# Self-driving pod for airport terminals

**Who needs it, and why**
Airports and their assistance firms are short of staff to push wheelchairs. Many passengers can walk a few steps, but not to a distant gate. They need a one-seat indoor pod that takes them there by itself and returns alone. The rider picks a gate on a touchscreen.

**The ride**
- Rider and luggage: 160 kg in all, with the full load anywhere on the floor or seat
- Room for a cabin case of 550 x 400 x 200 mm, off the rider's lap
- Step-in height: 200 mm at most
- Speed: 1.4 m/s
- 8 hours on a charge; docks and charges unattended

**The building**
- Doors 800 mm wide and 2,100 mm high, clear
- Turns on the spot in a 2.4 m corridor
- Ramps of 1:12; door sills of 15 mm, also from a standstill
- Pod mass: 170 kg at most
- Staff can push a dead pod

**Safety and rough use**
- Stops for people, and before stairs
- A stop control for the rider, and one for an attendant behind
- Holds on a ramp without power
- The empty pod stays up when someone pulls rearward with 400 N on the front handhold
- Backrest takes 560 N; the screen takes 100 N anywhere

**Volume and cost**
- 60 pods a year
- Build cost: 22,000 euros at most
- Tooling: 40,000 euros at most for the whole pod

**Design reasoning**

**What the terminal asks of the chassis**

The heaviest case is a 170 kg pod with 160 kg aboard. On a 1:12 ramp, with 1.5% rolling drag, it needs 330 × 9.81 × (0.0833 + 0.015) = 318 N. The floor and the seat must each take 160 × 9.81 = 1,570 N wherever the rider puts it. Doors limit width and height, and the corridor limits how far the nose may swing.

**A low floor sends the drive to the tail**

Two driven wheels that steer by their speed difference turn the pod on the spot. Set amidships, they would sweep the smallest circle. But a 250 mm tyre there would stand 50 mm above even a 200 mm floor, just where the rider steps. I put the axle under the seat, 1,020 mm behind the nose. The nose then sweeps a radius of about 1,065 mm, which the corridor allows.

Two 100 mm castors carry the nose, and the deck lies between them and the drives. The full load on the mat's front left corner puts 2,040 N on one of them, or 2,040 / 9.81 = 208 kg. That is 4% too much for a 200 kg castor, and the pod may outgrow its estimated 130 kg, so both are rated for 250 kg. Two sprung 80 mm castors run under the middle. At a ramp's crest they must rise 485 × 393 / 878 / 12 = 18 mm, and they have 20 mm. Their springs stop at 170 N, so they don't lift the drive tyres.

The rider enters from the left, through a 740 mm opening at floor level between shield and bulkhead. A low wall closes the right side. The cabin case stands under the seat, in a bay 249 mm deep and 435 mm high.

**Keeping an empty pod upright**

The handhold is a hoop over the front shield, 943 mm high. A 400 N pull there gives 377 Nm about the drive tyres. A 130 kg pod, with its centre an estimated 256 mm ahead of the axle, answers with only 326 Nm, so it starts to tip. Two small wheels 180 mm behind the axle touch down after 5 degrees. About them the pod rights itself with 509 Nm against 408 Nm. They stand 16 mm clear, only 1 mm more than the sill. A squashed tyre may let them brush it, and then they roll over it. At a ramp's foot they drop 15 mm too: if loaded tyres squash over 1 mm, they must be raised.

**Drives that a person can push**

Each wheel needs 318 × 0.125 / 2 = 20 Nm on the ramp. A 350 W motor gives 1.11 Nm, and a 28:1 reducer at 88% makes that 27 Nm, with 45 Nm at the peak. At 3,000 rpm the pod runs at 1.4 m/s. A worm reducer would be cheaper, but at this ratio it resists being turned from the wheel. A helical-hypoid one turns back freely once the brake is off. The spring-applied brakes hold 2 × 28 = 56 Nm at each wheel, where the ramp asks 17 Nm. One knob behind the bulkhead's hatch releases both.

The reducer carries torque only. The wheel runs on a 20 mm C45 shaft in two 6204 bearings, with the tyre's middle 18 mm outside that of the outer one. A rider far back and to one side puts 1,860 N on a tyre: 33 Nm, or 43 MPa in the shaft. A side force of half that at the tread makes it 190 MPa. C45 yields above 300; its fatigue remains to be worked out.

**The frame under the rider**

At sixty a year I choose welded S235 tube, sawn and drilled in jigs, with laser-cut plates. It needs no casting pattern, and its flat faces take the panels directly. The 3 mm aluminium deck never spans more than 124 mm between cross tubes. All 1,570 N in the middle of one 25 x 25 x 2 bearer, taken as a simple beam, gives 193 of the steel's 235 MPa.

A rider on the seat's front edge puts 1,820 N on the front seat bearer, or 104 MPa when spread across it and 208 on its middle alone. The hoop stands on two 50 x 25 x 3 posts, which see about 50 MPa from the 400 N pull. The tower's lightly loaded rails have 1.5 mm walls.

**Skins within the tooling money**

Injection moulds for the nose, shield, hoop and backrest would use up the tooling budget. The nose and shield skins are therefore vacuum formed in ABS, with 1.5 degrees of draft on their sides. The hoop and back shell are closed hollows, so they are rotationally moulded in HDPE with 4 mm walls. Flanks, walls and panels are 2 and 3 mm aluminium, laser cut, and folded or rolled where they turn. The many small sensor housings are printed in ASA or PA12, which needs no tools.

**Seeing people, walls and stairs**

A crowd hides the walls from a low sensor, so the mapping lidar stands on a mast at the right rear corner. Three safety scanners look out of slots near the floor: two at the nose corners and one at the tail. Depth cameras, small cameras and sonars cover the near field.

Two drop sensors watch the floor 750 mm ahead of the nose. Stopping at 2 m/s² after a 0.1 s delay takes 1.4² / 4 + 0.14 = 0.63 m. A safety controller cuts the motors and drops the brakes, whatever the navigation computer does. One stop button sits on the right armrest and one behind the backrest.

**The screen's tilt**

A bought 3 Nm friction insert holds the screen at any angle between 30 and 60 degrees. A hand at the top corner overcomes it: (100 N × 175 mm − 3 Nm) / 14 mm puts 1,040 N on one stop. Printed ribs would take that across their layers, so two hardened 6 mm pins do it.

**Battery, leads and charging**

Lead-acid at 35 Wh/kg would weigh 57 kg for 2 kWh and use up the whole mass limit. The 17.5 kg lithium iron phosphate pack leaves about 40 kg of it free. It lies low between the drives. Two brass contacts at the front meet the dock, and a contactor keeps them dead until then.

The front harness runs under the deck and rises outboard of the battery to a tray under the seat. The mast's leads run inside it. A drip tray covers the electronics, and a hose drains it to the floor.

**Assembly and service**

The frame is welded and coated first. Each drive is built aside on its plate and goes up into the frame as one unit. Deck, nose and shield follow, then electronics, panels, backrest and mast.

For a new tyre, the drive's leads and release cable are taken off, and four M8 bolts let it down whole. The battery lifts 115 mm and slides out through the rear cover's opening. The service panel brings the filter and both fans with it.

**Check against the brief**

*Met:*
- Doors: 690 of 800 mm wide over the flank cameras, 2,025 of 2,100 mm high.
- Corridor: a circle of about 2.13 of 2.4 m.
- Step: 173 of 200 mm, with the mat.
- Speed: 1.4 m/s, as asked. Ramp: 20 of 27 Nm.
- Holding without power: 17 of 56 Nm, with the rider seated.
- The cabin case fits its bay of 565 x 435 x 249 mm, and both stop buttons are in reach, 922 and 1,218 mm up.
- Nose castors: 208 of 250 kg, with the full load on the mat's front left corner.

*Missed:*
- The sill from a standstill. Together the drive tyres carry about 2,000 N, and a square 15 mm edge asks 2,000 × 0.059 = 118 Nm of their 90 Nm peak. The pod must cross it rolling, which is to be tested. A rider far back and to one side asks 1,860 × 0.059 = 110 Nm of one drive, so before release the pod needs motors, reducers and a motor driver good for at least 120 Nm at each wheel, which leaves some margin for the mass they add. They also add cost, and their room beside the battery has to be checked; the tyres' grip on the edge, and a start with the nose castors against it, have to be tested too. The model doesn't have this change yet: it still shows the motors, reducers and motor driver that give 45 Nm at each wheel. With the full load at the front, the castors ask 2,040 × 1.02 = 2,080 N, beyond the drive tyres' grip: the pod needs a lock-out, not modelled yet, while anyone stands on the deck.

*To be tested:*
- Mass, estimated at 130 kg, and with it the tipping margin.
- Running time: 2,048 Wh / 230 W = 8.9 h. Nonstop with a full pod, devices (177 W) and rolling (77 W) take 254 W, which gives 8.1 h; further losses bring that under 8 hours, so such duty needs a larger pack.
- Full load on the deck sheet and the seat, 400 N on the hoop, 560 N on the backrest and 100 N on the printed screen parts.
- The tyres' grip on a ramp while a rider stands at the front; stopping for people and stairs on polished floors; unattended docking; the force to push a dead pod.

*Not costed:* the build and tooling limits. Formed and rotationally moulded skins, folded sheet, printed housings and a plain steel frame serve them, but quotes must still show it.

*Weak spots:*
- A case pushed right back covers the fans' inlets and the hatch. The bulkhead needs stops, not modelled yet; 49 mm is spare.
- No stay fits behind the bumper where a castor swivels, so it gives more there, by an estimated 6.5 mm. The castor's wheel swings 14 mm behind; a bump test must confirm the gap.
- Reversing is held to 0.3 m/s, because the rear drop sensors look only 145 mm ahead of the tyres; stopping takes 53 mm.

design.py (build123d, millimetres) builds the pieces and their assembly, and ends with product, the parts list, where each made piece names the folder of its shop programs. Its other words: bodies: what moves as one, the first standing still; joins: how the copies of a body hold; joints: a tree, each at 0 in the pose drawn; stops: copies that meet at the end of a range; couples: gears, screws, belts and cables; rolls: how it runs on the floor; springs: their two ends; cables: drawn only; order: each copy with the way it comes from, and how far; show: about six seconds of the product at work; along: threaded on before the wire is fixed; carries: the load of its use; yearly: how many are made in a year; spec: the ratings, loads, sizes and flows of such a product; drives: what moves each axis; tools: tool points with their payload. Part 1 of 6:

FILE: design.py
"""Self-driving airport mobility pod. x is to the rider's left, y runs from the nose to the tail, z is up."""

import functools
import itertools
import math

from build123d import *


LEFT, RIGHT, REAR, FRONT, UP, DOWN = (1, 0, 0), (-1, 0, 0), (0, 1, 0), (0, -1, 0), (0, 0, 1), (0, 0, -1)
SIDES = (1, -1)  # left, right

# Body
HALF, TAIL, SKIRT, FLOOR = 335, 1235, 40, 170
NOSE_R, TAIL_R, EDGE_R = 45, 82, 8
SKIN, PANEL, ROTO_WALL, SEAM = 3, 2, 4, 0.6
EDGE_BREAK = 0.3  # brushed onto the cut edges of the sheet metal that is too large to tumble
DRAFT, TOP_DRAFT = 1.5, 1.1  # on the sides and tops of the formed nose and shield
NOSE_SEAM, SILL_SEAM, BULKHEAD = 87, 789, 824
BAY_TOP, BAY_CORNER, BAY_R = 605, ((775, 605), (824, 547)), 8
ARM_NOSE, ARM_IN, ARM_TOP, ARM_EDGE_R = 572, 279, 922, 12
FLANK_FRONT, FLANK_TOP, FLANK_R, CAP_SEAM, SHOULDER = 598, 895, 30, 704, 919
CORNER_Y, TAIL_RETURN, SILL_LIP = TAIL - TAIL_R, 200, 312
MAT_HALF, MAT_END, MAT_T, DECK_SINK = 322, 575, 3, 9
WALL_IN, WALL_TOP, WALL_FLANGE = 295, 632, 326  # the liner stands on the right scanner's line, which looks back along a slot under the wall's skin
REAR_SLOT, REAR_SLOT_ANGLE, COVER_HALF = (200, 242), 50, 222
REAR_SLOT_BACK = 1196  # the wall that shuts the rear scanner's slot off from the drives and the battery

# Shield, hoop and the black band under them
BAND_LOW, SHIELD_LOW, SHIELD_UPRIGHT, SILL, SILL_FRONT, SILL_R = 209, 245, 385, 662, 38, 5
SHIELD_EDGE = ((84, SHIELD_LOW), (84, 420), (118, 600), (118, SILL))
SHIELD_BACK, SILL_BACK, SHIELD_KNEE_R = SHIELD_EDGE[0][0], SHIELD_EDGE[-1][0], 60
BAND_FACE, BAND_SEAM, LINER, LINER_END = 3, 195, 24, 259
SLOT_WALL = ((160, LINER), (209, 33), (237, 53), (LINER_END, 53))  # it falls back toward the corners, so that the two scanners' fields meet within the nose
SLOT_SEAM, SLOT_SCREW_X, SLOT_SCREW_Z, SLOT_LOW = 122, (110, 146), 203, FLOOR + 0.8  # the three panels of the front slot's back wall
DOCK = ((85, SHIELD_LOW), (73, 286))  # half widths and heights of the docking camera's housing
DOCK_EYE_Z, CONTACT_X, CONTACT_Z, CONTACT = 265, 142, 222, (65, 12, 10)
CONTACT_HOLES, CONTACT_TAP, CONTACT_HOLE = (-20, 0, 20), 7.2, 9.5  # the middle one takes the cable lug
BAND_LEG = ((47, 285), (83, 285), (107, BAND_LOW), (63, BAND_LOW))
LEG_IN, LEG_SONAR, BAND_SONAR = 309, (67, 266), (232, 227)
LEG_NOTCH = (57, 276)  # behind each leg the skin's lower corner is cut away, so that the skin slides off past the sonars
PANEL_WINDOW, PANEL_WINDOW_Z = (120, 18), 619  # the dark window under the sill, on the rider's side
BAR_HALF, BAR_LOW, BAR_EYE_Z, BAR_CAMERA = 150, 606, 624, (77, 36, 635)
BAR_FIELD_X, BAR_FIELD, BAR_FIELD_DEPTH = 62, (158, 47), 1.5  # the sunk field round both cameras
BAR_WINDOW_AT, BAR_WINDOW, BAR_WINDOW_Y = (-81, 634), (110, 32), 39  # the dark window beside the cameras: middle, size, and the floor of its recess
DROP, DROP_AT, DROP_AHEAD = (18, 12, 8), (23, 47, 641), 750  # two drop sensors behind it watch the castors' tracks so far ahead of the nose
HOOP_LEAN, STUB_X, STUB_LENGTH, HOOP_SCREW_UP, HOOP_WASHER = 12, 300, 150, (35, 135), (5.3, 15, 1.2)
HOOP = (  # outer x, z; inner x, z; radius of the outer front edge
    (338, 572, 287, 572, 42), (336, 617, 285, 617, 42), (334, SILL, 283, SILL, 42), (331, 707, 280, 705, 39), (327, 752, 277, 749, 35),
    (321, 797, 273, 792, 30), (314, 842, 269, 833, 26), (304, 883, 263, 863, 23),
    (283, 914, 252, 881, 21), (248, 929, 230, 889, 20), (200, 935, 189, 893, 19), (150, 939, 143, 896, 19), (100, 941, 96, 898, 19), (50, 942.6, 48, 898.8, 19),
    (0, 943, 0, 899, 19))
HOOP_FRONT, HOOP_EDGE_R = (39, 0.215, 0.00038), 12  # the front face: y at the sill, slope and curve

# Light strips
LIGHT_W, LENS_T, LENS_GLUE, TAPE_W, TAPE_T, SHIELD_LIGHT_Z = 24, 2, 0.05, 20, 1, 371
LENS_LIFT = TAPE_T + 2 * LENS_GLUE  # each lens lies on its LED tape, and that on the uncut skin
SHIELD_LIGHT_TAIL = ((54, SHIELD_LIGHT_Z + LIGHT_W / 2), (80, 293), (49, 293), (39, SHIELD_LIGHT_Z - LIGHT_W / 2))
FLANK_LIGHT, FLANK_LIGHT_END, FLANK_LEAD_Y = ((622, 638), (829, 638), (1107, 316)), 228, 1130

# Sensor housings on the arms and flanks
HOUSING_Z, HOUSING_PROUD = (661, 835), 1.5
CHEEK = ((FLANK_FRONT, 825), (626, 811), (653, 680), (647, 670), (FLANK_FRONT, 663))
ARM_CAMERA, ARM_CAMERA_TOE, ARM_SONAR = (310, 579, 749), 15, (634, 689)
UPPER_INSERT, UPPER_EYE = ((1110, 897, 7), (1119, 836, 22), (1046, 813, 30), (1018, 822, 7), (1062, 866, 90)), (1085, 846)
LOWER_INSERT, LOWER_EYE = ((1070, 391, 8), (1149, 391, 8), (1184, 334, 6), (1112, 334, 8)), (1132, 359)
EYE_D, EYE_LENGTH, SONAR_D, SONAR_LENGTH = 16, 20, 16, 18
CAMERA_PLUG = Pos(0, -8, -25)  # a depth camera's USB-C socket, low on its back
PLAY = 0.6  # across a hole or pocket that is printed, or cut and coated

# Bulkhead
BULK_HALF, SERVICE_HALF, SERVICE_LOW, SLIT, SERVICE_SLIT, JAMB_SLIT = 286, 243, 268, 2, 22, 42
VENT_X, VENT_Z, VENT, VENT_PITCH, VENT_ROWS = 144, 466, (47, 4), (56, 8.3), 25
HATCH_X, HATCH_W, HINGE_Z, HATCH_TOP, HINGE_D, LOCK_Z, LOCK_D = -172, 108, 364, 574, 4, 552, 19
LOCK_FLATS, LOCK_PLAY = 16, 0.3  # the standard double-D barrel of a 19 mm cam lock, and its hole, keep the lock from turning
PULL, PULL_Z, HATCH_PULL, HATCH_PULL_Z = (75, 32), (541, 222), (43, 27), 493
PULL_WALL, PULL_FLANGE, PULL_FLANGE_T = 2, (10, 11, 23), 1.2  # a pull's flange: beside, above and below its pocket
FAN_Z, FAN_PITCH, DUCT = (VENT_Z - 51, VENT_Z + 51), 71.5, (140, 18, 240)
FAN_T, GUARD_T, FILTER_T = 25, 1.5, 6

# Seat and backrest
SEAT_HALF, SEAT_Y, SEAT_TOP, SEAT_R, FASCIA_TOP, BOARD, VINYL = 272, (575, 1062), 720, 12, 640, 12, 1
PIPING_D = 3.5
BACK_Y, BACK_LEAN, BACK_POST_X, BACK_POST_LENGTH, BACK_POST_WALL = 1098, 6, 130, 290, 4
ARCH = ((1, 0), (0.962, 0.19), (0.908, 0.375), (0.835, 0.58), (0.757, 0.745), (0.69, 0.84), (0.575, 0.915), (0.37, 0.975), (0, 1))
SHELL_RIBS = (  # half width and y at the shoulder; how far behind the leaning front, and z, at the crown
    (321, BACK_Y, 0, 1238), (328, 1100, 2, 1245), (333, 1105, 7, 1250), (335, 1113, 14, 1252), (335, 1132, 26, 1250), (335, CORNER_Y, 39, 1241),
    (332, 1174, 54, 1222), (324, 1194, 72, 1190), (311, 1211, 92, 1145), (294, 1224, 110, 1092), (274, 1232, 123, 1038), (253, TAIL, 130, 985))
BACK_PANEL = ((ARM_IN - SEAM, 100, 500), (237, 234, 200), (200, 293, 70), (0, 322, 700))  # across, up the lean, radius
CUSHION = ((0, -199), (100, -199), (180, -199), (225, -199), (251, -197), (266, -187), (272, -167), (273, -130), (273, -70), (273, 0), (266, 90), (245, 175),
           (213, 255), (175, 296), (108, 323), (0, 333))
CUSHION_ROWS = ((0, 0), (0.25, 0.8), (0.48, 2.5), (0.68, 6), (0.83, 13), (0.93, 24), (0.985, 40), (1, 60))  # share of the thickness, inset
CUSHION_T, CUSHION_SEAM = (108, 76), 182  # thickness at the bottom and the top
BOARD_WINDOWS = ((0, -72, 280, 200), (0, 112, 216, 124), (0, 258, 170, 64), (198, 28, 76, 170), (-198, 28, 76, 170))  # in the back board, to save weight
POD_HALF, POD = 105, ((1150, 1218), (1259, 1218), (1316, 1143), (1345, 1059), (1335, 1030), (1200, 964), (1150, 964))
POD_VENT_AT, POD_VENT, POD_VENT_PITCH, POD_VENT_ROWS = (1293, 1068), (42, 3), 7, 6
POD_EDGE, POD_STOP_Y, ARM_STOP_Y, STOP_HOLE, STOP_WALL, POD_BOSS = (1188, 985), 1228, 664, 16.4, 4, 8

# Screen
SCREEN_AT, SCREEN_YAW, SCREEN_TILT, SCREEN_RANGE = (-153, 463, 1046), 30, 51, (30, 60)
SCREEN, SCREEN_SPLIT, SCREEN_HUMP, DISPLAY, DISPLAY_WINDOW = (290, 200, 19), 9, 28, (236, 176, 12), (211, 158)
SCREEN_FLOOR, HUMP_CHAMFER = 8, 5  # the floor carries a hand's load from the rim to the lug
LUG_BLEND, LUG_RIB = 62, (85, 16)  # from the pivot, the lug runs out so far up the back; a rib, so long and wide, runs toward the free end
SCREEN_NOTCH_X, SCREEN_NOTCH, SCREEN_SLOT_X, SCREEN_SLOT = -65, (12, 3), 50, (70, 4)  # in the top edge, and in the lower one
BEZEL_SCREW_AT, BEZEL_SLOT = (132, 84), (4.4, 3.6)  # the case's slots lie under the screws' heads, and are as wide as ISO 273 coarse
SCREEN_EAR, TILT = 24, [a - SCREEN_TILT for a in SCREEN_RANGE]
PIVOT, LUG, BARREL_R = (70, -51, -57), 40, 19  # the pivot's face, in the screen's own axes
TORQUE_SLEEVE, TORQUE_SHAFT = (18, 40), (12, 36)  # diameter, and length in the post and in the case
STOP_PIN, STOP_PIN_R, STOP_PIN_STAND = (6, 40), 14, 8  # two steel pins, bonded into the post, stop the tilt; they reach so far into the case
COLUMN_END, COLUMN_TOP, BEAM_LOW = 640, 1020, -68
SCREEN_STUB, SCREEN_STUB_TOP = 35, 1000  # the steel tube inside the column
GROOVE, GROOVE_W, GROOVE_H = ((22, -22), (44, -2), (81, -7), (123, -43)), 8, 28  # for the display's lead, under the beam, in the pivot's axes
WELL_AT, WELL_W = (-304, 586.5), 17  # and down the arm's nose, wide enough for its USB-C plug
CLIP_X, CLIP_Z, CLIP_WALL, CLIP_T = -313, 862, 4, 2.4

# Mast
MAST_AT, MAST_D, MAST_WALL, MAST_Z, CLAMP_Z, CLAMP_H, CLAMP_ARM = (-243, 1165), 35, 3, (650, 1896), (670, 870), 15, 15
CAP_Z, RING_Z, ADAPTER_Z, LIDAR_Z, LIDAR_H, LIDAR_D, LIDAR_PCD = 1850, 1868, 1890, 1921, 104, 100, 70
COLLAR_R, SOCKET_R, SOCKET_TOP = 23, 21, MAST_Z[1] + 4  # the cap's socket goes on up inside the light ring

# Frame, of 50 x 25 and 25 x 25 tube, with a heavy wall over the nose castors, and where a hand pulls on the hoop or the right wall
WIDE, TUBE, TUBE_WALL, TUBE_R, HEAVY_WALL, POST_WALL, FRAME_PLATE, BRACKET_T = 50, 25, 2, 3, 3, 5, 3, 4
THIN_WALL = 1.5  # of the tower's lightly loaded rails, and the arms' posts
BEAD = 4  # room that a skin or a plate leaves for a fillet weld
DECK_BEARER_Y, WALL_RAIL_Y, WALL_RAIL_Z = (230, 355, 665), (150, 770), BAY_TOP + PANEL - TUBE / 2
RIVET_NUT_HOLE, RIVET_NUT_LENGTH, FLANK_WASHER, STUD_HOLE = {4: 6.1, 5: 7.1}, 10, (5.5, 18, 2), 12.5
STUD_D, STUD_FLANGE = 7.1, (8.5, 1)
BASE_TOP, RAIL_X, POST_X, REAR_POST_X = FLOOR - SKIN, 314, HALF - SKIN - WIDE / 2, 300
FRONT_Y, CASTOR_Y, MID_Y = SHIELD_BACK - PANEL + WIDE / 2, 505, BULKHEAD + PANEL
POST_Y, REAR_Y, ARM_POST_Y = MID_Y + TUBE / 2, CORNER_Y + TUBE / 2, 660.5
SEAT_Z, ARM_Z, TRAY_RAIL_Z, ARM_WAY_Z = BAY_TOP + PANEL + TUBE / 2, 877.5, 412.5, 745
BEARER_Y, REAR_BEARER_Y, BACK_BAR_Y, SEAT_ARM_Y = 612.5, 1065, 1111.5, (FLANK_FRONT + MID_Y) / 2
SHIELD_POST_X, SHIELD_POST_Y, TIE_Z = 230, SHIELD_BACK - PANEL - TUBE / 2, 226.5
SHIELD_POST_IN, NOSE_BEARER_H, KNEE, CORNER_TAB = SHIELD_POST_X - WIDE / 2, 15, (30, 60), 4
SHIELD_BAR_HALF, SHIELD_BAR_Y, SHIELD_BAR_Z = 318, SILL_BACK - PANEL - WIDE / 2, SILL - SKIN - TUBE / 2
INNER_X, SEAT_DECK, ARM_DECK = POST_X - WIDE / 2, SEAT_Z + TUBE / 2, ARM_Z + TUBE / 2
ARM_RAIL_Y, NOSE_SCREW_Y = FLANK_FRONT + 1, (689, 622)
BUMPER_Y, BUMPER_Z, BUMPER_END, STAY_X = SKIN + 0.5, (SKIRT + 3, 146), 140, (-135, 0, 135)  # a steel bar backs the nose's apron; its stays stand between the castors
FRAME_SLOT_X, FRAME_SLOT, FRAME_SLOT_Z = 255, (22, 88), (235, 339, 443, 547)  # in the bulkhead's frame, to save weight

# Running gear; places along the axle are measured from the middle of the pod
AXLE_Y, WHEEL_R, TRACK, TYRE_W, RIM_D = 1020, 125, 560, 56, 200
RATIO, PINION_DROP, REDUCER_X, REDUCER_W, DRIVE_PCD = 28, 40, 180, 78, 76
PLATE_X, PLATE_T, PILOT_D = REDUCER_X + REDUCER_W / 2, 8, 55
PLATE_BOLT_Y, PLATE_BOLT_Z, PLATE_EDGE = (872, 1132), (128, 156), 15  # with four bolts out, a drive comes down whole, wheel and all
BEARING, BEARING_X = (20, 47, 14), (225, 255)  # 6204
FLANGE_X, COLLAR_X, HUB_X, HUB_END = 235, BEARING_X[1] + BEARING[2], 274, (TRACK + TYRE_W) / 2
HOLLOW_X = (REDUCER_X - 44, REDUCER_X + 44)  # the ends of the reducer's hollow shaft; a shim, chosen at fitting, fills up to the bearing
SHAFT_START, SHAFT_END, DRIVE_D, KEY, DRIVE_KEY, HUB_KEY = HOLLOW_X[0] + 1, 329, 18, 6, (165, 205), (277, 305)
KEY_DEPTH, KEY_STAND = 3.5, 2.8  # DIN 6885 seats in shaft and hub
HUB_WASHER, SHAFT_WASHER = (13, 35, 5), (8.4, 23, 4)  # DIN 6340
HUB_HOLE_D, HUB_HOLE_R, HUB_HOLE_ANGLES, HUB_BOSS_D, HUB_WEB, RIM_T = 48, 62, range(30, 360, 60), 48, 12, 5
MOTOR_FACE, MOTOR_LENGTH, BRAKE_LENGTH, MOTOR_BOLTS = 70, 130, 36, 60  # ahead of the axle
LEVER_R, LEVER_Z, LEVER_TURN, CABLE_STOP_Y = 60, MOTOR_LENGTH + 14, 60, MID_Y + 20  # each brake's release lever is turned inboard
CASTOR_H, CASTOR_R, TRAIL, CASTOR_TURN, CASTOR_HOLES = 134, 50, 35, 25, (80, 60)
MID_CASTOR_X, MID_CASTOR_R, MID_TRAIL = 245, 40, 30
SWING_AT, SWING, SPRING_Y, SPRING_Z = (-25, 62), 20, (-70, -30), 95  # a middle castor's arm swings its wheel up 20 mm, so that it never lifts a drive wheel
TAIL_WHEEL_Y, TAIL_WHEEL, TAIL_CLEAR, TAIL_BUSH = 1200, (50, 18), 16, (8.1, 12, 19)  # anti-tip wheels; they clear a 15 mm sill and the foot of a 1:12 ramp
TAIL_WHEEL_Z, REAR_DROP_X = TAIL_CLEAR + TAIL_WHEEL[0] / 2, 312  # the rear drop sensors look down outside the tyres' tracks
SCANNER_D, SCANNER_BASE, SCANNER_HEAD, SCANNER_AT, REAR_SCANNER_Y = 60, 50, 36, (WALL_IN, 41), 1201

# Battery and electronics
BATTERY, BATTERY_Z, BATTERY_Y, STRAP_X = (230, 286, 215), 62, (MID_Y + TUBE + CORNER_Y) / 2, 100
PAD, PAD_GAP = (16, 200, 6), 4  # tray and straps squeeze their foam pads by a third
STRAP_Z = BATTERY_Z + BATTERY[2] + PAD_GAP
MOUNT_H, MOUNT_STUD, MOUNT_Y, TRAY_HALF, TRAY_Y = 15, 10, (895, 1113), 322, (878, 1135)
TRAY_TOP, ISOLATOR_Z, CHARGE_Z, CHARGE_D = TRAY_RAIL_Z + TUBE / 2 + MOUNT_H + PANEL, 495, 548, 20
UNITS = {  # width, depth, height; places on the tray
    "Computer": ((180, 130, 62), [(185, 950)]), "Router": ((150, 60, 30), [(185, 1097)]), "USB hub": ((170, 40, 22), [(185, 1041)]),
    "Converter": ((110, 66, 32), [(20, 1088)]), "Safety controller": ((140, 66, 80), [(22, 1016)]), "Motor driver": ((130, 96, 28), [(-118, 1075)]),
    "Contactor": ((46, 64, 55), [(-250, 1092), (-250, 1016), (-250, 940)]), "Main fuse": ((80, 30, 24), [(-172, 978)]),
    "Control fuse": ((50, 26, 22), [(-172, 940)]), "Charge fuse": ((50, 26, 22), [(-172, 1010)]),
    "Precharge resistor": ((32, 60, 16), [(-205, 1090)]), "Precharge relay": ((38, 46, 32), [(-298, 1016)])}
SEAT_UNDER, DRIP_HALF, DRIP_Y, DRIP_FLANGE, DRIP_T = SEAT_Z - TUBE / 2, 292, (863, 1141), (28, 7), 1.7  # the drip tray under the seat covers all the electrics
DRIP_DEPTH, DRIP_FALL, DRIP_DRAFT, DRIP_R = 21, (0.6, 1.4), 15, 4  # its floor falls to the left and rearward, by so many degrees, to the drain
DRAIN_AT, DRAIN_FLANGE, DRAIN_TAPE, HOSE, HOSE_Y, HOSE_END = (266, 1116), 22, 1, (10, 13), 1185.5, 60  # the hose ends behind the rear member, just above the skirt's edge
POWER_BOARD, POWER_BOARD_AT, INTERFACE_BOARD, INTERFACE_BOARD_AT = (70, 110), (-85, 945), (110, 92), (22, 932)
BOARD_T, BOARD_INSET, STANDOFF_H = 1.6, 5, 10
SOCKET_PEGS = {  # place and diameter of the locating pegs of the power board's Molex sockets: Mega-Fit, and Micro-Fit for the brakes
    "supply": [(3, s * 6.2, 3) for s in SIDES], **{f"{side} brake": [(-1, s * 4.5, 1.3) for s in SIDES] for side in ("left", "right")}}
POWER_SOCKETS = {name: (u, 38 - 15 * k) for u, column in (
    (-27, ("supply", "converter", "brake supply", "left brake", "right brake", "charge relay")),
    (27, ("safety controller", "interface", "fan 1", "fan 2", "brake release", "charge enable"))) for k, name in enumerate(column)}
INTERFACE_SOCKETS = {
    **{f"sonars {k + 1}": (12 * k - 36, 39) for k in range(7)}, **{f"light {k + 1}": (11 * k - 18, -39) for k in range(6)},
    "supply": (-40, -39), "charge enable": (-29, -39), "usb": (-47, 12)}
SPEAKER_X, SPEAKER_Y, SEAT_SWITCH_Y = 150, 720, 900
REAR_SONARS, UNDERLIGHT_Y = [(x, 300) for x in (-165, -55, 55, 165)], (220, 800)

# The drafted tops of nose and shield, which rest on the front edges of the tubes under them
NOSE_TOP, SILL_TOP = (Plane((0, y + TUBE_R, z), LEFT, Vector(UP).rotate(Axis.X, TOP_DRAFT))
                      for y, z in ((SHIELD_POST_Y - TUBE / 2, FLOOR), (SHIELD_BAR_Y - WIDE / 2, SILL)))
DRIP_FLOOR = Plane((*DRAIN_AT, SEAT_UNDER - DRIP_DEPTH), z_dir=Vector(UP).rotate(Axis.X, -DRIP_FALL[1]).rotate(Axis.Y, DRIP_FALL[0]))
BACK = Plane((0, BACK_Y, SHOULDER), LEFT, Vector(FRONT).rotate(Axis.X, -BACK_LEAN))  # the backrest's front: y up its lean, z forward
HOOP_BACK = Plane((0, SILL_BACK, SILL), LEFT, Vector(FRONT).rotate(Axis.X, -HOOP_LEAN))
SCREEN_PLACE = Pos(SCREEN_AT) * Rot(0, 0, 180 - SCREEN_YAW) * Rot(SCREEN_TILT, 0, 0)  # x toward the post, z out of the glass
PIVOT_PLACE = SCREEN_PLACE * Pos(PIVOT) * Rot(-SCREEN_TILT, 0, 0)  # x along the pivot, y forward, z up
STOP_PINS = [PIVOT_PLACE * Rot(0, -90, 0) * Pos(s * STOP_PIN_R, 0, STOP_PIN_STAND) for s in SIDES]  # at their free ends
POST_DEPTH = ROTO_WALL + TUBE / 2 + 0.1  # a round post's axis behind the wall that is screwed to it


def seats(points, way):
    """Places for screws and sensors: z points out along way."""
    return [Plane(origin=p, z_dir=way).location for p in points]


def sunk(places, depth, turned=False):
    return [p * Pos(0, 0, -depth) * Rot(180 * turned, 0, 0) for p in places]


def on_side(side, points, x):
    """Places at (y, z) on a face x from the middle, looking outward."""
    return seats([(side * x, y, z) for y, z in points], (side, 0, 0))


def aimed(at, target):
    """A place whose z points at the target, with x level and y downward."""
    sight = Vector(target) - Vector(at)
    return Plane(at, sight.cross(Vector(UP)), sight).location


# Where the screws sit
RAIL_SCREW_Y = (150, 350, 550)
DECK_SCREWS = seats([(RAIL_X, y, FLOOR) for y in RAIL_SCREW_Y] + [(s * 150, y, FLOOR) for y in (FRONT_Y, CASTOR_Y) for s in SIDES], UP)
WALL_FOOT_SCREWS = seats([(-RAIL_X, y, FLOOR + PANEL) for y in RAIL_SCREW_Y], UP)
WALL_SCREWS = seats([(-WALL_IN, y, z) for y, z in ((160, 230), (160, 570), (450, 230), (450, 570), (730, 230), (730, 520))], LEFT)
LINER_SCREWS = seats([(-WALL_IN, y, WALL_RAIL_Z) for y in (190, 460, 730)], LEFT)
NOSE_SCREWS = seats([(x, SHIELD_POST_Y, FLOOR + 0.2) for x in (-175, -35, 35, 175)], UP)
NOSE_WAYS, NOSE_WAY_D = seats([(s * 82, 42, FLOOR) for s in SIDES], UP), 28
DOCK_SCREWS = seats([(s * 60, SHIELD_POST_Y - TUBE / 2 + TUBE_WALL, TIE_Z) for s in SIDES], REAR)
CORNER_SCREWS = {s: seats([(s * (SHIELD_POST_IN - CORNER_TAB), SHIELD_POST_Y, z) for z in (184, 202)], (-s, 0, 0)) for s in SIDES}  # where a post doesn't bend
SLOT_SCREWS = seats([(s * x, LINER, SLOT_SCREW_Z) for x in SLOT_SCREW_X for s in SIDES], FRONT)
CONTACT_SCREWS = seats([(s * CONTACT_X + dx, CONTACT[1] + 5, CONTACT_Z) for s in SIDES for dx in CONTACT_HOLES[::2]], REAR)
CONTACTS = [Plane((s * CONTACT_X, CONTACT[1] + 1, CONTACT_Z), LEFT, REAR).location for s in SIDES]
BAR_SCREWS = seats([(s * 137, SHIELD_BAR_Y - WIDE / 2 + HEAVY_WALL, SHIELD_BAR_Z) for s in SIDES], REAR)
SHIELD_PANEL_SCREWS = seats([(s * x, y, z) for s in SIDES for x, y, z in ((SHIELD_POST_X, SHIELD_BACK, 260), (SHIELD_POST_X, SHIELD_BACK, 390),
    (200, SILL_BACK, SHIELD_BAR_Z))], REAR)
BOSS_SCREWS = seats([(s * (HALF - SKIN - 10 - (SILL_BACK - y) * math.tan(math.radians(DRAFT))), y, z) for s in SIDES
                     for y, z in ((SHIELD_BACK, 402), (SILL_BACK, 618))], REAR)
HOOP_SCREWS = [HOOP_BACK.location * Pos(s * STUB_X, up, 0) * Rot(180, 0, 0) for s in SIDES for up in HOOP_SCREW_UP]
FLANK_FIXINGS = [(ARM_POST_Y, ARM_Z), (736, ARM_Z), (1000, ARM_Z), (ARM_POST_Y, 844), (ARM_POST_Y, 700), (SEAT_ARM_Y, SEAT_Z), (1110, SEAT_Z),
                 (POST_Y, 195), (POST_Y, 463), (1075, TRAY_RAIL_Z)]
ARM_FIXINGS = FLANK_FIXINGS[:5]
FLANK_SCREWS = {s: seats([(s * (INNER_X - (SKIN if k < 5 else FLANK_WASHER[2]) - SKIN * (k < 2 and s < 0)), y, z) for k, (y, z) in enumerate(FLANK_FIXINGS)],
                         (-s, 0, 0)) for s in SIDES}
NOSE_CAP_SCREWS = {s: seats([(s * POST_X + dx, y, ARM_DECK - THIN_WALL) for y in NOSE_SCREW_Y[:1 + (s > 0)] for dx in (-12, 12)], DOWN) for s in SIDES}
COLUMN_SCREWS = seats([(-POST_X, COLUMN_END, SCREEN_STUB_TOP - 25)], REAR)
CLIP_PLACE = Plane((CLIP_X, ARM_NOSE + CLIP_WALL, CLIP_Z), LEFT, REAR).location
CAP_SCREWS = {s: seats([(s * POST_X, y, ARM_DECK - THIN_WALL) for y in (775, 1030)], DOWN) for s in SIDES}
HOUSING_SCREWS = {s: seats([(s * POST_X, ARM_POST_Y - TUBE / 2 + THIN_WALL, z) for z in (678, 812)], REAR) for s in SIDES}
PAN_SCREWS = {s: seats([(s * (INNER_X + 7), SEAT_ARM_Y + dy, BAY_TOP) for dy in (-45, 45)], DOWN) for s in SIDES}
SEAT_SCREWS = seats([(s * 240, y, SEAT_DECK - TUBE_WALL) for y in (BEARER_Y, POST_Y) for s in SIDES], DOWN)
DRIP_SCREWS = {s: seats([(s * POST_X, y, SEAT_UNDER - DRIP_T) for y in (935, 1060)], DOWN) for s in SIDES}
GUSSET_SCREWS = seats([(s * POST_X, BULKHEAD - 6, 568) for s in SIDES], FRONT)
JAMB_SCREWS = {s: seats([(s * POST_X, BULKHEAD, z) for z in (214, 370, 520)], FRONT) for s in SIDES}
BULKHEAD_SCREWS = seats([(s * 274, BULKHEAD, z) for s in SIDES for z in (223, 308, 370, 432, 494, 556)] + [(x, BULKHEAD, 258) for x in (-213, -71, 71, 213)], FRONT)
SERVICE_SCREWS = seats([(s * 227, BULKHEAD, z) for s in SIDES for z in (306, 597)], FRONT)
DUCT_SCREWS = seats([(VENT_X + a * 62, BULKHEAD, VENT_Z + b * 112) for a in SIDES for b in SIDES], FRONT)
FAN_PLACES = seats([(VENT_X, MID_Y + DUCT[1], z) for z in FAN_Z], REAR)
FAN_SCREWS = [p * Pos(a * FAN_PITCH / 2, b * FAN_PITCH / 2, FAN_T + GUARD_T) for p in FAN_PLACES for a in SIDES for b in SIDES]
COVER_SCREWS = {s: seats([(s * (TAIL_RETURN + COVER_HALF) / 2, TAIL + PANEL, z) for z in (100, 400, 640, 880)], REAR) for s in SIDES}
BACK_SCREWS = [BACK.location * Pos(s * BACK_POST_X, up, PANEL) for s in SIDES for up in (50, 220)]
RIM_SCREWS = [BACK.location * Pos(s * 254, 150, PANEL) for s in SIDES]
BACK_FOOT_SCREWS = seats([(s * 150, REAR_BEARER_Y + 17, SEAT_DECK + PANEL) for s in SIDES], UP)
CUSHION_SCREWS = [BACK.location * Pos(s * x, up, 0) * Rot(180, 0, 0) for x, up in ((170, -160), (170, -85), (35, 200)) for s in SIDES]
CLAMP_SCREWS = seats([(-REAR_POST_X + dx, CORNER_Y + TUBE + CLAMP_ARM, z + CLAMP_H / 2) for z in CLAMP_Z for dx in (-12, 12)], REAR)
PINCH_SCREWS = seats([(MAST_AT[0] + 34, MAST_AT[1] + 12, z + CLAMP_H / 2) for z in CLAMP_Z], REAR)
MAST_SCREWS = seats([(MAST_AT[0], CORNER_Y + TUBE + CLAMP_ARM, z + CLAMP_H / 2) for z in CLAMP_Z], REAR)  # their tips enter the mast, and fix its height and heading
LIDAR_SCREWS = [Pos(*MAST_AT, RING_Z - 5) * Rot(0, 0, a) * Pos(LIDAR_PCD / 2, 0, 0) * Rot(180, 0, 0) for a in range(45, 360, 90)]
HEAD_SCREWS, MAST_SET_SCREWS = (  # the first enters a hole in the mast, and fixes the lidar's heading; the second takes up the play
    [Pos(*MAST_AT, CAP_Z + 6) * Rot(0, 0, a) * Pos(r, 0, 0) * Rot(0, 90, 0)] for a, r in ((90, COLLAR_R), (180, MAST_D / 2 + 5)))
BEZEL_SCREWS = [Pos(a * BEZEL_SCREW_AT[0], b * BEZEL_SCREW_AT[1], -SCREEN[2]) * Rot(180, 0, 0) for a in SIDES for b in SIDES]
BATTERY_SCREWS = seats([(s * STRAP_X, y, BASE_TOP + 2 * PANEL) for s in SIDES for y in (POST_Y + 1.5, REAR_Y - 1.5)], UP)
MOUNTS = seats([(s * POST_X, y, TRAY_TOP - PANEL) for s in SIDES for y in MOUNT_Y], UP)
CASTOR_PLACES = [Pos(s * x, y, 0) for x, y in ((SHIELD_POST_X, FRONT_Y), (MID_CASTOR_X, CASTOR_Y)) for s in SIDES]
CASTOR_SCREWS = [Pos(a * CASTOR_HOLES[0] / 2, b * CASTOR_HOLES[1] / 2, CASTOR_H - 4) * Rot(180, 0, 0) for a in SIDES for b in SIDES]
AXLE = {s: Plane((0, AXLE_Y, WHEEL_R), UP, (s, 0, 0)).location for s in SIDES}  # z runs out along the axle, x is up
MOTOR_PLACE = {s: Plane((s * REDUCER_X, AXLE_Y - MOTOR_FACE, WHEEL_R - PINION_DROP), LEFT, FRONT).location for s in SIDES}  # z runs forward from the motor's face
BRAKE_PLACE = {s: MOTOR_PLACE[s] * Rot(0, 0, s * LEVER_TURN) for s in SIDES}  # y runs out along the release lever
LEVER_EYE = {s: (BRAKE_PLACE[s] * Pos(0, LEVER_R, LEVER_Z)).position for s in SIDES}
ADJUSTERS = seats([(eye.X, CABLE_STOP_Y, eye.Z) for eye in LEVER_EYE.values()], REAR)
PLATE_BOLTS = {s: [*on_side(s, [(PLATE_BOLT_Y[0], z) for z in PLATE_BOLT_Z], PLATE_X + PLATE_T),  # from outside ahead of the tyre, from inside behind the reducer
                   *seats([(s * (PLATE_X - PLATE_T), PLATE_BOLT_Y[1], z) for z in PLATE_BOLT_Z], (-s, 0, 0))] for s in SIDES}
TAIL_AXLES = [seats([(s * (PLATE_X - PLATE_T), TAIL_WHEEL_Y, TAIL_WHEEL_Z)], (-s, 0, 0))[0] for s in SIDES]  # on the rear lugs' inner faces
DRIVE_SCREWS = [Rot(0, 0, a) * Pos(DRIVE_PCD / 2, 0, FLANGE_X) for a in range(45, 360, 90)]
MOTOR_SCREWS = [Pos(a * MOTOR_BOLTS / 2, b * MOTOR_BOLTS / 2, 8) for a in SIDES for b in SIDES]
BRAKE_SCREWS = [Rot(0, 0, a) * Pos(29, 0, MOTOR_LENGTH + BRAKE_LENGTH) for a in (30, 150, 270)]
BRAKE_TAPS = [Rot(0, 0, LEVER_TURN) * screw for screw in BRAKE_SCREWS]
ENCODER_SCREWS = [Pos(s * 16, 0, MOTOR_LENGTH + BRAKE_LENGTH + 16) for s in SIDES]
SCANNERS = seats([*((s * SCANNER_AT[0], SCANNER_AT[1], BAND_LOW + SCANNER_BASE) for s in SIDES), (0, REAR_SCANNER_Y, REAR_SLOT[1] + SCANNER_BASE)], DOWN)
SCANNER_SCREWS = [[p * Pos(s * 16, 0, -SKIN) * Rot(180, 0, 0) for s in SIDES] for p in SCANNERS]
POD_FACE = Plane((0, *((a + b) / 2 for a, b in zip(POD[2], POD[3]))), LEFT, (0, POD[2][1] - POD[3][1], POD[3][0] - POD[2][0]))
DEPTH_CAMERAS = [  # z looks out, x runs along the camera; the right arm's stands on its head, so that its socket mirrors the left one's
    Plane(BAR_CAMERA, LEFT, FRONT).location,
    *(Plane((s * ARM_CAMERA[0], *ARM_CAMERA[1:]), (0, 0, s), Vector(FRONT).rotate(Axis.Z, s * ARM_CAMERA_TOE)).location for s in SIDES),
    POD_FACE.offset(-1).location]
CAMERA_SCREWS = [[p * Pos(s * 22.5, 0, -28) * Rot(180, 0, 0) for s in SIDES] for p in DEPTH_CAMERAS]
EYES = [*seats([(0, -2, DOCK_EYE_Z), (0, 31, BAR_EYE_Z)], FRONT),
        *(on_side(s, [at], x)[0] for at, x in ((UPPER_EYE, HALF - 1), (LOWER_EYE, HALF + 7)) for s in SIDES)]
SONARS = [
    *seats([(s * BAND_SONAR[0], BAND_FACE, BAND_SONAR[1]) for s in SIDES], FRONT),
    *(on_side(s, [at], x)[0] for at, x in ((LEG_SONAR, HALF + 2), (ARM_SONAR, HALF + HOUSING_PROUD)) for s in SIDES),
    *seats([(x, TAIL + PANEL, z) for x, z in REAR_SONARS], REAR)]
DROP_SENSORS = [*sunk([aimed((BAR_WINDOW_AT[0] + s * DROP_AT[0], *DROP_AT[1:]), (s * SHIELD_POST_X, -DROP_AHEAD, 0)) for s in SIDES], DROP[2]),
                *seats([(s * REAR_DROP_X, REAR_Y, BASE_TOP - WIDE) for s in SIDES], DOWN)]
STOP_BUTTONS = seats([(-POST_X, ARM_STOP_Y, ARM_TOP), (0, POD_STOP_Y, POD[0][1])], UP)
ARM_WAYS, ARM_WAY_D = seats([(s * POST_X, y + TUBE / 2, ARM_WAY_Z) for s in SIDES for y in (ARM_POST_Y, POST_Y)], REAR), 22
SPEAKER_WAYS, SPEAKER_WAY_D = seats([(s * SPEAKER_X, POST_Y + TUBE / 2, SEAT_Z) for s in SIDES], REAR), 9
BUTTON_WAYS, BUTTON_WAY_D = seats([(s * POST_X, NOSE_SCREW_Y[0], ARM_Z - TUBE / 2) for s in SIDES], DOWN), 7
MAST_WAY, MAST_WAY_D = Pos(*MAST_AT, SOCKET_TOP), 25
POWER_BOARD_PLACE, INTERFACE_BOARD_PLACE = (Pos(*at, TRAY_TOP - PANEL + STANDOFF_H) for at in (POWER_BOARD_AT, INTERFACE_BOARD_AT))
ISOLATOR_PLACE, CHARGE_PLACE, RELEASE_PLACE = (Plane((HATCH_X, TRAY_Y[0], z), LEFT, FRONT).location for z in (ISOLATOR_Z, CHARGE_Z, TRAY_RAIL_Z))
ISOLATOR_SCREWS = [ISOLATOR_PLACE * Pos(a * 24, b * 24, 0) for a in SIDES for b in SIDES]


def board_holes(size):
    return [(a * (size[0] / 2 - BOARD_INSET), b * (size[1] / 2 - BOARD_INSET)) for a in SIDES for b in SIDES]


def unit_holes(size):
    """The tapped holes under an electronic unit: four under a large one, two under a small one."""
    return [(a * (size[0] / 2 - 8), b * (size[1] / 2 - 8)) for a in SIDES for b in SIDES if a == b or size[0] * size[1] > 12000]


BOARD_SCREWS = [place * Pos(*at, BOARD_T) for place, size in ((POWER_BOARD_PLACE, POWER_BOARD), (INTERFACE_BOARD_PLACE, INTERFACE_BOARD)) for at in board_holes(size)]
UNIT_SCREWS = seats([(x + dx, y + dy, TRAY_TOP - PANEL) for size, places in UNITS.values() for x, y in places for dx, dy in unit_holes(size)], DOWN)


# ---------------------------------------------------------------- sketches and features that many pieces use

CUT, KEEP = Mode.SUBTRACT, Mode.INTERSECT


def outline(points, radius=0):
    """A sketch through corners (u, v) or (u, v, radius)."""
    corners, spans = [Vector(p[0], p[1]) for p in points], []
    for k, (p, at) in enumerate(zip(points, corners)):
        r, back, on = p[2] if len(p) > 2 else radius, (corners[k - 1] - at).normalized(), (corners[(k + 1) % len(points)] - at).normalized()
        half = math.radians(back.get_angle(on)) / 2
        spans.append((at + back * (r / math.tan(half)), at + (back + on).normalized() * (r / math.sin(half) - r), at + on * (r / math.tan(half))) if r else (at,))
    edges = []
    for span, following in zip(spans, spans[1:] + spans[:1]):
        edges += [Edge.make_three_point_arc(*span)] if len(span) == 3 else []
        edges += [Edge.make_line(span[-1], following[0])] if (span[-1] - following[0]).length > 1e-5 else []
    return Face(Wire(edges))


def oblong(u, v, w, h, radius=0):
    return outline([(u + a * w / 2, v + b * h / 2) for a, b in ((-1, -1), (1, -1), (1, 1), (-1, 1))], radius)


def disc(u, v, d):
    return Face(Wire.make_circle(d / 2, Plane((u, v, 0))))


def both_halves(points):
    """An outline from its half at +u, given from the bottom to the top."""
    return [*points, *((-p[0], *p[1:]) for p in points[::-1] if p[0])]


def beside(points, offset, closed=False):
    """The line that runs offset to the left of a line of corners."""
    corners = [Vector(p[0], p[1]) for p in points]
    normals = [Vector(a.Y - b.Y, b.X - a.X).normalized() for a, b in zip(corners, corners[1:] + corners[:closed])]
    pairs = zip(normals[-1:] + normals, normals) if closed else zip(normals[:1] + normals, normals + normals[-1:])
    return [(*tuple(at + (m + n) * (offset / (1 + m.dot(n))))[:2], *p[2:]) for p, at, (m, n) in zip(points, corners, pairs)]


def grown(points, by):
    """A closed outline, larger all round."""
    way = math.copysign(1, sum(a[0] * b[1] - b[0] * a[1] for a, b in zip(points, [*points[1:], points[0]])))
    return [(u, v, *(max(r + by, 0) for r in rest)) for u, v, *rest in beside(points, -way * by, closed=True)]


def folded(points, t, r):
    """The section of a sheet that lies to the left of a line of corners, bent with inner radius r."""
    turns = [0, *((b[0] - a[0]) * (c[1] - b[1]) - (b[1] - a[1]) * (c[0] - b[0]) for a, b, c in zip(points, points[1:], points[2:])), 0]
    near = [(*p, turn and r + t * (turn > 0)) for p, turn in zip(points, turns)]
    far = [(*p, turn and r + t * (turn < 0)) for p, turn in zip(beside(points, t), turns)]
    return outline(near + far[::-1])


def along_x(sketch, x0, x1, mode=Mode.ADD):
    """Extrudes a sketch in (y, z)."""
    extrude(Plane.YZ.offset(x0) * sketch, amount=x1 - x0, dir=LEFT, mode=mode)


def along_y(sketch, y0, y1, mode=Mode.ADD):
    """Extrudes a sketch in (x, z)."""
    extrude(Plane.XZ.offset(-y0) * sketch, amount=y1 - y0, dir=REAR, mode=mode)


def along_z(sketch, z0, z1, mode=Mode.ADD, at=Location()):
    """Extrudes a sketch in (x, y), or in the axes of the place at."""
    extrude(Plane(at).offset(z0) * sketch, amount=z1 - z0, dir=Plane(at).z_dir, mode=mode)


def block(x0, x1, y0, y1, z0, z1, mode=Mode.ADD):
    along_z(outline([(x0, y0), (x1, y0), (x1, y1), (x0, y1)]), z0, z1, mode)


def bore(places, d, depth, start=-0.5, mode=CUT):
    """A round hole under each place, from start down to depth."""
    add([Solid.make_cylinder(d / 2, depth - start, Plane(p * Pos(0, 0, -depth))) for p in places], mode=mode)


def boss(places, d, depth, start=0):
    bore(places, d, depth, start, Mode.ADD)


def countersink(places, d):
    add([Solid.make_cone(0.5, d / 2, d / 2 - 0.5, Plane(p * Pos(0, 0, 0.5 - d / 2))) for p in places], mode=CUT)


def turned(profile, mode=Mode.ADD):
    """Revolves a sketch in (radius, z) about z."""
    revolve(Plane.XZ * outline(profile), Axis.Z, mode=mode)


def break_edges(panel, size):
    """Chamfers a sheet's outline and openings on both sides, but not its round holes; size 0 leaves it as the laser cuts it."""
    if not size:
        return
    faces_at = {}
    for face in panel.faces():
        for edge in face.edges():
            faces_at.setdefault(edge, []).append(face)
    sides, cut_edges = list(panel.faces().sort_by(SortBy.AREA)[-2:]), []
    for side in sides:  # each side runs on round the bends
        for edge, face in ((e, f) for e in side.edges() for f in faces_at[e] if f not in sides):
            if side.normal_at(edge @ 0.5).dot(face.normal_at(edge @ 0.5)) > 0.999:
                sides.append(face)
            elif not edge.is_closed:
                cut_edges.append(edge)
    chamfer(cut_edges, size)


def seen_from(place, places):
    """Places on the pod, in the axes of a piece that lies at place."""
    return [place.inverse() * p for p in places]


def mirrored(part):
    with BuildPart() as p:
        add(part)
        mirror(about=Plane.YZ, mode=Mode.REPLACE)
    return p.part


def degrees_tan(angle):
    return math.tan(math.radians(angle))


# ---------------------------------------------------------------- nose, shield and hoop

def drafted_plan(wall, widest, reach):
    """The plan of a formed skin: HALF wide at y = widest, and narrowing toward the nose."""
    return outline(both_halves([(HALF - wall + (y - widest) * degrees_tan(DRAFT), y) for y in (-10, reach)]))


def height_on(plane, y):
    return plane.origin.Z + (y - plane.origin.Y) * degrees_tan(TOP_DRAFT)


@functools.cache
def nose_body(wall=0):
    with BuildPart() as p:
        along_x(outline([(wall, SKIRT - 10), (NOSE_SEAM + 20, SKIRT - 20), *((y, height_on(NOSE_TOP, y) - wall) for y in (NOSE_SEAM + 20, wall))]),
                -HALF - 5, HALF + 5)
        along_z(drafted_plan(wall, NOSE_SEAM, 200), 0, FLOOR + 5, KEEP)
        fillet(p.edges().filter_by(Axis.Z).group_by(Axis.Y)[0], NOSE_R - wall)
        fillet(p.faces().sort_by(Axis.Z)[-1].edges().sort_by(Axis.Y)[:-1], EDGE_R - wall)
    return p.part


def nose_notches():
    return [*(oblong(s * SHIELD_POST_X, SHIELD_POST_Y + 15, WIDE + 2 * BEAD, TUBE + 30 + 2 * BEAD, 3.5) for s in SIDES),
            *(oblong(p.position.X, p.position.Y + 30, NOSE_WAY_D, NOSE_WAY_D + 60, NOSE_WAY_D / 2) for p in NOSE_WAYS)]


def make_nose():
    with BuildPart() as p:
        add(nose_body())
        add(nose_body(SKIN), mode=CUT)
        block(-HALF - 5, HALF + 5, -5, NOSE_SEAM, SKIRT, FLOOR + 5, KEEP)
        for notch in nose_notches():  # for the shield's posts with their welds, and for the cables; all open to the rear
            along_z(notch, BASE_TOP - 2, FLOOR + 1, CUT)
        bore(NOSE_SCREWS, 5.5, SKIN + 1)
    return p.part

SHIELD_R = ((SILL - SHIELD_UPRIGHT) ** 2 + SILL_FRONT**2) / (2 * SILL_FRONT)


def shield_face(z, wall=0):
    return SHIELD_R - math.sqrt((SHIELD_R - wall) ** 2 - max(z - SHIELD_UPRIGHT, 0) ** 2)


@functools.cache
def shield_body(wall=0):
    top, low, back = height_on(SILL_TOP, SILL_FRONT) - wall, SHIELD_LOW - 10, SILL_BACK + 20
    with BuildPart() as p:
        with BuildSketch(Plane.YZ):
            with BuildLine():
                ThreePointArc(*((shield_face(z, wall), z) for z in (SHIELD_UPRIGHT, 520, top)))
                Polyline((shield_face(top, wall), top), (back, height_on(SILL_TOP, back) - wall), (back, low - 12), (wall, low), (wall, SHIELD_UPRIGHT))
            make_face()
        extrude(amount=HALF + 5, both=True)
        along_z(drafted_plan(wall, SILL_BACK, 200), 0, SILL + 5, KEEP)
        fillet([e for e in p.edges() if abs(e.center().X) > 300 and e.center().Y < SILL_FRONT], NOSE_R - wall)
        fillet(p.faces().sort_by(Axis.Z)[-1].edges().sort_by(Axis.Y)[:-1], SILL_R - wall)
    return p.part


def dock_outline(gap=0):
    (low, z0), (high, z1) = DOCK
    return outline(grown(both_halves([(low + (low - high) / 2, z0 - (z1 - z0) / 2, 0), (high, z1, 7)]), gap))


def shield_windows():
    """What is routed from the front: the camera bar's notch and the docking housing's."""
    return [oblong(0, BAR_LOW + 50, 2 * BAR_HALF + SEAM, 100 + SEAM, 8), dock_outline(SEAM)]


def shield_trim():
    """What is routed off each side wall."""
    return outline([(SHIELD_BACK, SHIELD_LOW - 15), (*SHIELD_EDGE[1], SHIELD_KNEE_R), tuple(b + (b - a) / 4 for a, b in zip(*SHIELD_EDGE[1:3])),
                    (SILL_BACK + 30, 645), (SILL_BACK + 30, SHIELD_LOW - 15)])


STUB_HOLES = [HOOP_BACK.location * Pos(s * STUB_X, 0, POST_DEPTH + 0.45) * Rot(-90, 0, 0) for s in SIDES]
STUB_NOTCH = TUBE + 2 * BEAD  # as wide as it is deep
SHIELD_LEAD, LEAD_HOLE = Plane((NOSE_WAYS[0].position.X, 0, SHIELD_LIGHT_Z), LEFT, FRONT).location, 7


def make_shield_skin():
    with BuildPart() as p:
        add(shield_body())
        add(shield_body(SKIN), mode=CUT)
        block(-HALF - 5, HALF + 5, -5, SILL_BACK, SHIELD_LOW, SILL + 5, KEEP)
        along_x(shield_trim(), -HALF - 5, HALF + 5, CUT)
        for window in shield_windows():
            along_y(window, -5, SHIELD_BAR_Y - WIDE / 2, CUT)
        for s in SIDES:  # under the hoop, round its stubs and their welds
            along_y(oblong(s * STUB_X, SILL, STUB_NOTCH, 10), SILL_BACK - STUB_NOTCH, SILL_BACK + 1, CUT)
        block(-BAR_HALF - SEAM / 2, BAR_HALF + SEAM / 2, SILL_FRONT, SILL_BACK + 1, SILL - 10, SILL + 5, CUT)  # the camera bar's top runs right across the sill
        block(-HALF - 5, HALF + 5, LEG_NOTCH[0], SILL_BACK, SHIELD_LOW - 5, LEG_NOTCH[1], CUT)
        bore([SHIELD_LEAD], LEAD_HOLE, SKIN + 1)
    return p.part


def make_shield_boss():
    """Bonded inside the skin's side wall; z is the screw's axis, and the wall lies at +x."""
    with BuildPart() as p:
        along_y(outline([(-7, 0), (10 - PANEL * degrees_tan(DRAFT) - 0.05, 0), (10 - 24 * degrees_tan(DRAFT) - 0.05, -22), (2, -22), (-7, -12)]), -12, 12)
        bore([Location()], 5, 11)
    return p.part


def make_shield_panel(edge_break=EDGE_BREAK):
    line = [(SHIELD_BACK, FLOOR + 1), *SHIELD_EDGE[1:3], (SILL_BACK, SILL - SKIN - 0.5)]
    with BuildPart() as p:
        along_x(folded(line, PANEL, PANEL), -HALF, HALF)
        along_y(outline(both_halves([(LINER_END, FLOOR), (LINER_END, BAND_LOW), (LEG_IN - 3, BAND_LOW), (LEG_IN - 3, 290), (HALF - 4.5, 290),
                                     (HALF - 4.5, SILL)]), 2), 0, 200, KEEP)
        along_y(oblong(0, PANEL_WINDOW_Z, *PANEL_WINDOW, 4), SILL_BACK - PANEL, SILL_BACK, CUT)
        bore(SHIELD_PANEL_SCREWS, 5.5, 3)
        bore(BOSS_SCREWS, 4.5, 3)
        break_edges(p, edge_break)
    return p.part


def make_panel_window():
    """Bonded behind the shield panel's opening."""
    with BuildPart() as p:
        along_y(oblong(0, PANEL_WINDOW_Z, PANEL_WINDOW[0] + 16, PANEL_WINDOW[1] + 10, 4), SILL_BACK - PANEL - LENS_T, SILL_BACK - PANEL)
    return p.part


def shield_strip(lift, thickness, width):
    """A strip that lies lift off the skin: across the shield, round its corners and down its legs."""
    plan = both_halves([(HALF + (y - SILL_BACK) * degrees_tan(DRAFT), y) for y in (SHIELD_BACK, 0)])
    side = [(-10, SHIELD_LIGHT_TAIL[0][1]), *(q + (r,) for q, r in zip(SHIELD_LIGHT_TAIL, (6, 3, 3, 0))), (-10, SHIELD_LIGHT_TAIL[-1][1])]
    with BuildPart() as p:
        along_z(folded(beside(plan, lift), thickness, NOSE_R + lift), SHIELD_LOW, SHIELD_UPRIGHT)
        along_x(outline(grown(side, (width - LIGHT_W) / 2)), -HALF - 5, HALF + 5, KEEP)
    return p.part


def make_shield_tape():
    return shield_strip(LENS_GLUE, TAPE_T, TAPE_W)


def make_shield_lens():
    return shield_strip(LENS_LIFT, LENS_T, LIGHT_W)


def hoop_section(outer, inner, radius, wall):
    """Across the hoop, from a point of its outer outline to one of its window."""
    across = (inner - outer).normalized()
    front = lambda z: HOOP_FRONT[0] + HOOP_FRONT[1] * (z - SILL) + HOOP_FRONT[2] * (z - SILL) ** 2
    back = lambda z: SILL_BACK + (z - SILL) * degrees_tan(HOOP_LEAN)
    width = (inner - outer).length
    corners = [(0, front(outer.Z), radius), (width, front(inner.Z), min(HOOP_EDGE_R + 4, width - radius - 2)), (width, back(inner.Z), HOOP_EDGE_R),
               (0, back(outer.Z), HOOP_EDGE_R)]
    return (Plane(outer, across, across.cross(Vector(REAR))) * outline(grown(corners, -wall))).outer_wire()


@functools.cache
def hoop_body(wall=0):
    rows = [*HOOP, *((-a, b, -c, d, r) for a, b, c, d, r in HOOP[-2::-1])]
    with BuildPart() as p:
        add(Solid.make_loft([hoop_section(Vector(a, 0, b), Vector(c, 0, d), r, wall) for a, b, c, d, r in rows]))
        split(bisect_by=Plane.XY.offset(SILL + 1 + wall))
        if wall:
            fillet(p.edges().filter_by_position(Axis.Z, SILL, SILL + wall + 2), 2.5)
    return p.part


def make_hoop():
    with BuildPart() as p:
        add(hoop_body())
        add(hoop_body(ROTO_WALL), mode=CUT)
        bore(STUB_HOLES, TUBE + 1, 12, -16)
        bore(HOOP_SCREWS, 5.5, ROTO_WALL + 2)
    return p.part


def camera_pocket(place, screws):
    """The seat of a depth camera: a pocket from the front, its floor, and holes for two screws and the plug."""
    along_z(oblong(0, 0, 97, 32, 8), -28, -12, at=place)
    along_z(oblong(0, 0, 90.6, 25.6, 5.3), -25, 20, CUT, place)
    bore(screws, 3.4, 4)
    along_z(oblong(0, 0, 16, 9, 3), -4, 1, CUT, place * CAMERA_PLUG)


def make_camera_bar():
    back = SHIELD_BAR_Y - WIDE / 2
    with BuildPart() as p:
        along_x(outline([(shield_face(BAR_LOW) - 1.5, BAR_LOW), (shield_face(SILL) - 2, SILL, 4), (back, SILL), (back, BAR_LOW)]), -BAR_HALF + 0.2, BAR_HALF - 0.2)
        along_y(oblong(0, BAR_LOW + 50, 2 * BAR_HALF - 0.4, 100, 8), 0, back, KEEP)
        block(-BAR_HALF + 0.2, BAR_HALF - 0.2, back, SILL_BACK, SILL - SKIN + 0.2, SILL)
        face = Plane((0, shield_face(BAR_LOW) - 1.5, BAR_LOW), LEFT, (0, BAR_LOW - SILL, shield_face(SILL) - shield_face(BAR_LOW) - 0.5))
        along_z(oblong(BAR_FIELD_X, BAR_FIELD[1] / 2 + 4, *BAR_FIELD, 7), -BAR_FIELD_DEPTH, 1, CUT, face.location)
        along_y(oblong(0, (BAR_LOW + SILL) / 2, 256, 48, 4), 43, back, CUT)
        for place in DROP_SENSORS[:2]:  # seats of the drop sensors, each with a notch for its lead
            along_z(oblong(0, 0, DROP[0] + 6, DROP[1] + 6, 5), -3, 24, at=place)
            along_z(oblong(0, 0, DROP[0] + PLAY, DROP[1] + PLAY, 3), 0, 45, CUT, place)
            along_z(oblong(0, DROP[1] / 2 + 2, 5, 6), 1, DROP[2] - 1, CUT, place)
        loft([Plane.XZ.offset(-y) * oblong(*BAR_WINDOW_AT, BAR_WINDOW[0] + 2 * step, BAR_WINDOW[1] + 2 * step, 5 + step / 3)
              for y, step in ((22, 9), (BAR_WINDOW_Y, 0))], mode=CUT)
        loft([Plane.XZ.offset(-y) * oblong(BAR_CAMERA[0] + 2, BAR_CAMERA[2], 112 - 2 * step, 42 - 2 * step, 7)
              for y, step in ((22, -3), (BAR_CAMERA[1] + 1, 6))], mode=CUT)
        along_z(oblong(0, 0, 97, 32, 8), -14, -6, at=DEPTH_CAMERAS[0])
        camera_pocket(DEPTH_CAMERAS[0], CAMERA_SCREWS[0])
        boss(EYES[1:2], EYE_D + 6, EYE_LENGTH, 2)
        bore(EYES[1:2], EYE_D + 7, 0, -12)
        bore(EYES[1:2], EYE_D + PLAY, 30)
        bore(BAR_SCREWS, 5, 13)
    return p.part


def make_drop_window():
    """Dark to the eye, and clear to the sensors' infrared."""
    with BuildPart() as p:
        along_y(oblong(*BAR_WINDOW_AT, BAR_WINDOW[0] - PLAY, BAR_WINDOW[1] - PLAY, 5), BAR_WINDOW_Y - LENS_T, BAR_WINDOW_Y)
    return p.part


def band_section():
    """The black band, the lidar slot's roof under it, and the ledge under the shield."""
    top = SHIELD_LOW - SEAM
    return outline([(BAND_FACE, BAND_LOW), (LINER + SKIN, BAND_LOW), (LINER + SKIN, BAND_LOW + SKIN), (BAND_FACE + SKIN, BAND_LOW + SKIN),
                    (BAND_FACE + SKIN, top - SKIN), (LINER, top - SKIN), (LINER, top), (BAND_FACE, top)])


def make_dock_band():
    post_face, half = SHIELD_POST_Y - TUBE / 2, BAND_SEAM - SEAM / 2
    with BuildPart() as p:
        along_x(band_section(), -half, half)
        along_y(dock_outline() & oblong(0, SHIELD_LOW + 48, 300, 100), -2, 8)
        with BuildSketch(Plane.XY.offset(BAND_LOW)):  # the band swells in an arc under the housing
            with BuildLine():
                arc = ThreePointArc((-DOCK[0][0], BAND_FACE + 0.5), (0, -1.5), (DOCK[0][0], BAND_FACE + 0.5))
                Line(arc @ 1, arc @ 0)
            make_face()
        extrude(amount=SHIELD_LOW - 1 - BAND_LOW, dir=UP)
        for s in SIDES:  # the slot's roof follows its back wall
            along_z(outline([(s * x, y) for x, y in ((SLOT_WALL[0][0], LINER), (half, LINER), (half, SLOT_WALL[1][1]), (SLOT_WALL[0][0], LINER + SKIN))]),
                    BAND_LOW, BAND_LOW + SKIN)
        boss(EYES[:1], EYE_D + 6, EYE_LENGTH, 2)
        bore(EYES[:1], EYE_D + PLAY, 30)
        boss(DOCK_SCREWS, 14, post_face + TUBE_WALL - BAND_FACE - 1, TUBE_WALL)
        bore(DOCK_SCREWS, 5, 13)
        for s in SIDES:  # seats of the charging contacts
            along_y(oblong(s * CONTACT_X, CONTACT_Z, CONTACT[0] + 22, CONTACT[2] + 12), BAND_FACE + 1, CONTACT[1] + 5)
            loft([Plane.XZ.offset(-y) * oblong(s * CONTACT_X, CONTACT_Z, CONTACT[0] + w, CONTACT[2] + h)
                  for y, w, h in ((BAND_FACE - 1, 20, 5), (BAND_FACE + 3, PLAY, PLAY))], mode=CUT)
            along_y(oblong(s * CONTACT_X, CONTACT_Z, CONTACT[0] + PLAY, CONTACT[2] + PLAY), 0, CONTACT[1] + 1, CUT)
            along_y(oblong(s * CONTACT_X + 2.5, CONTACT_Z, 20, CONTACT[2] + PLAY, 3), 0, CONTACT[1] + 6, CUT)  # for the cable lug
        bore(CONTACT_SCREWS, 4.5, 5)
        lug = [(LINER + SKIN, SLOT_SCREW_Z - 7), (LINER + 13, SLOT_SCREW_Z - 7), (LINER + 13, BAND_LOW + 6), (LINER - 3, BAND_LOW + 6), (LINER - 3, BAND_LOW + 1),
               (LINER + SKIN, BAND_LOW + 1)]
        for s in SIDES:  # lugs for the panels of the slot's back wall
            along_x(outline(lug), s * (SLOT_SCREW_X[0] - 8), s * (SLOT_SCREW_X[1] + 8))
        bore(SLOT_SCREWS, 5, 14, SKIN)
    return p.part
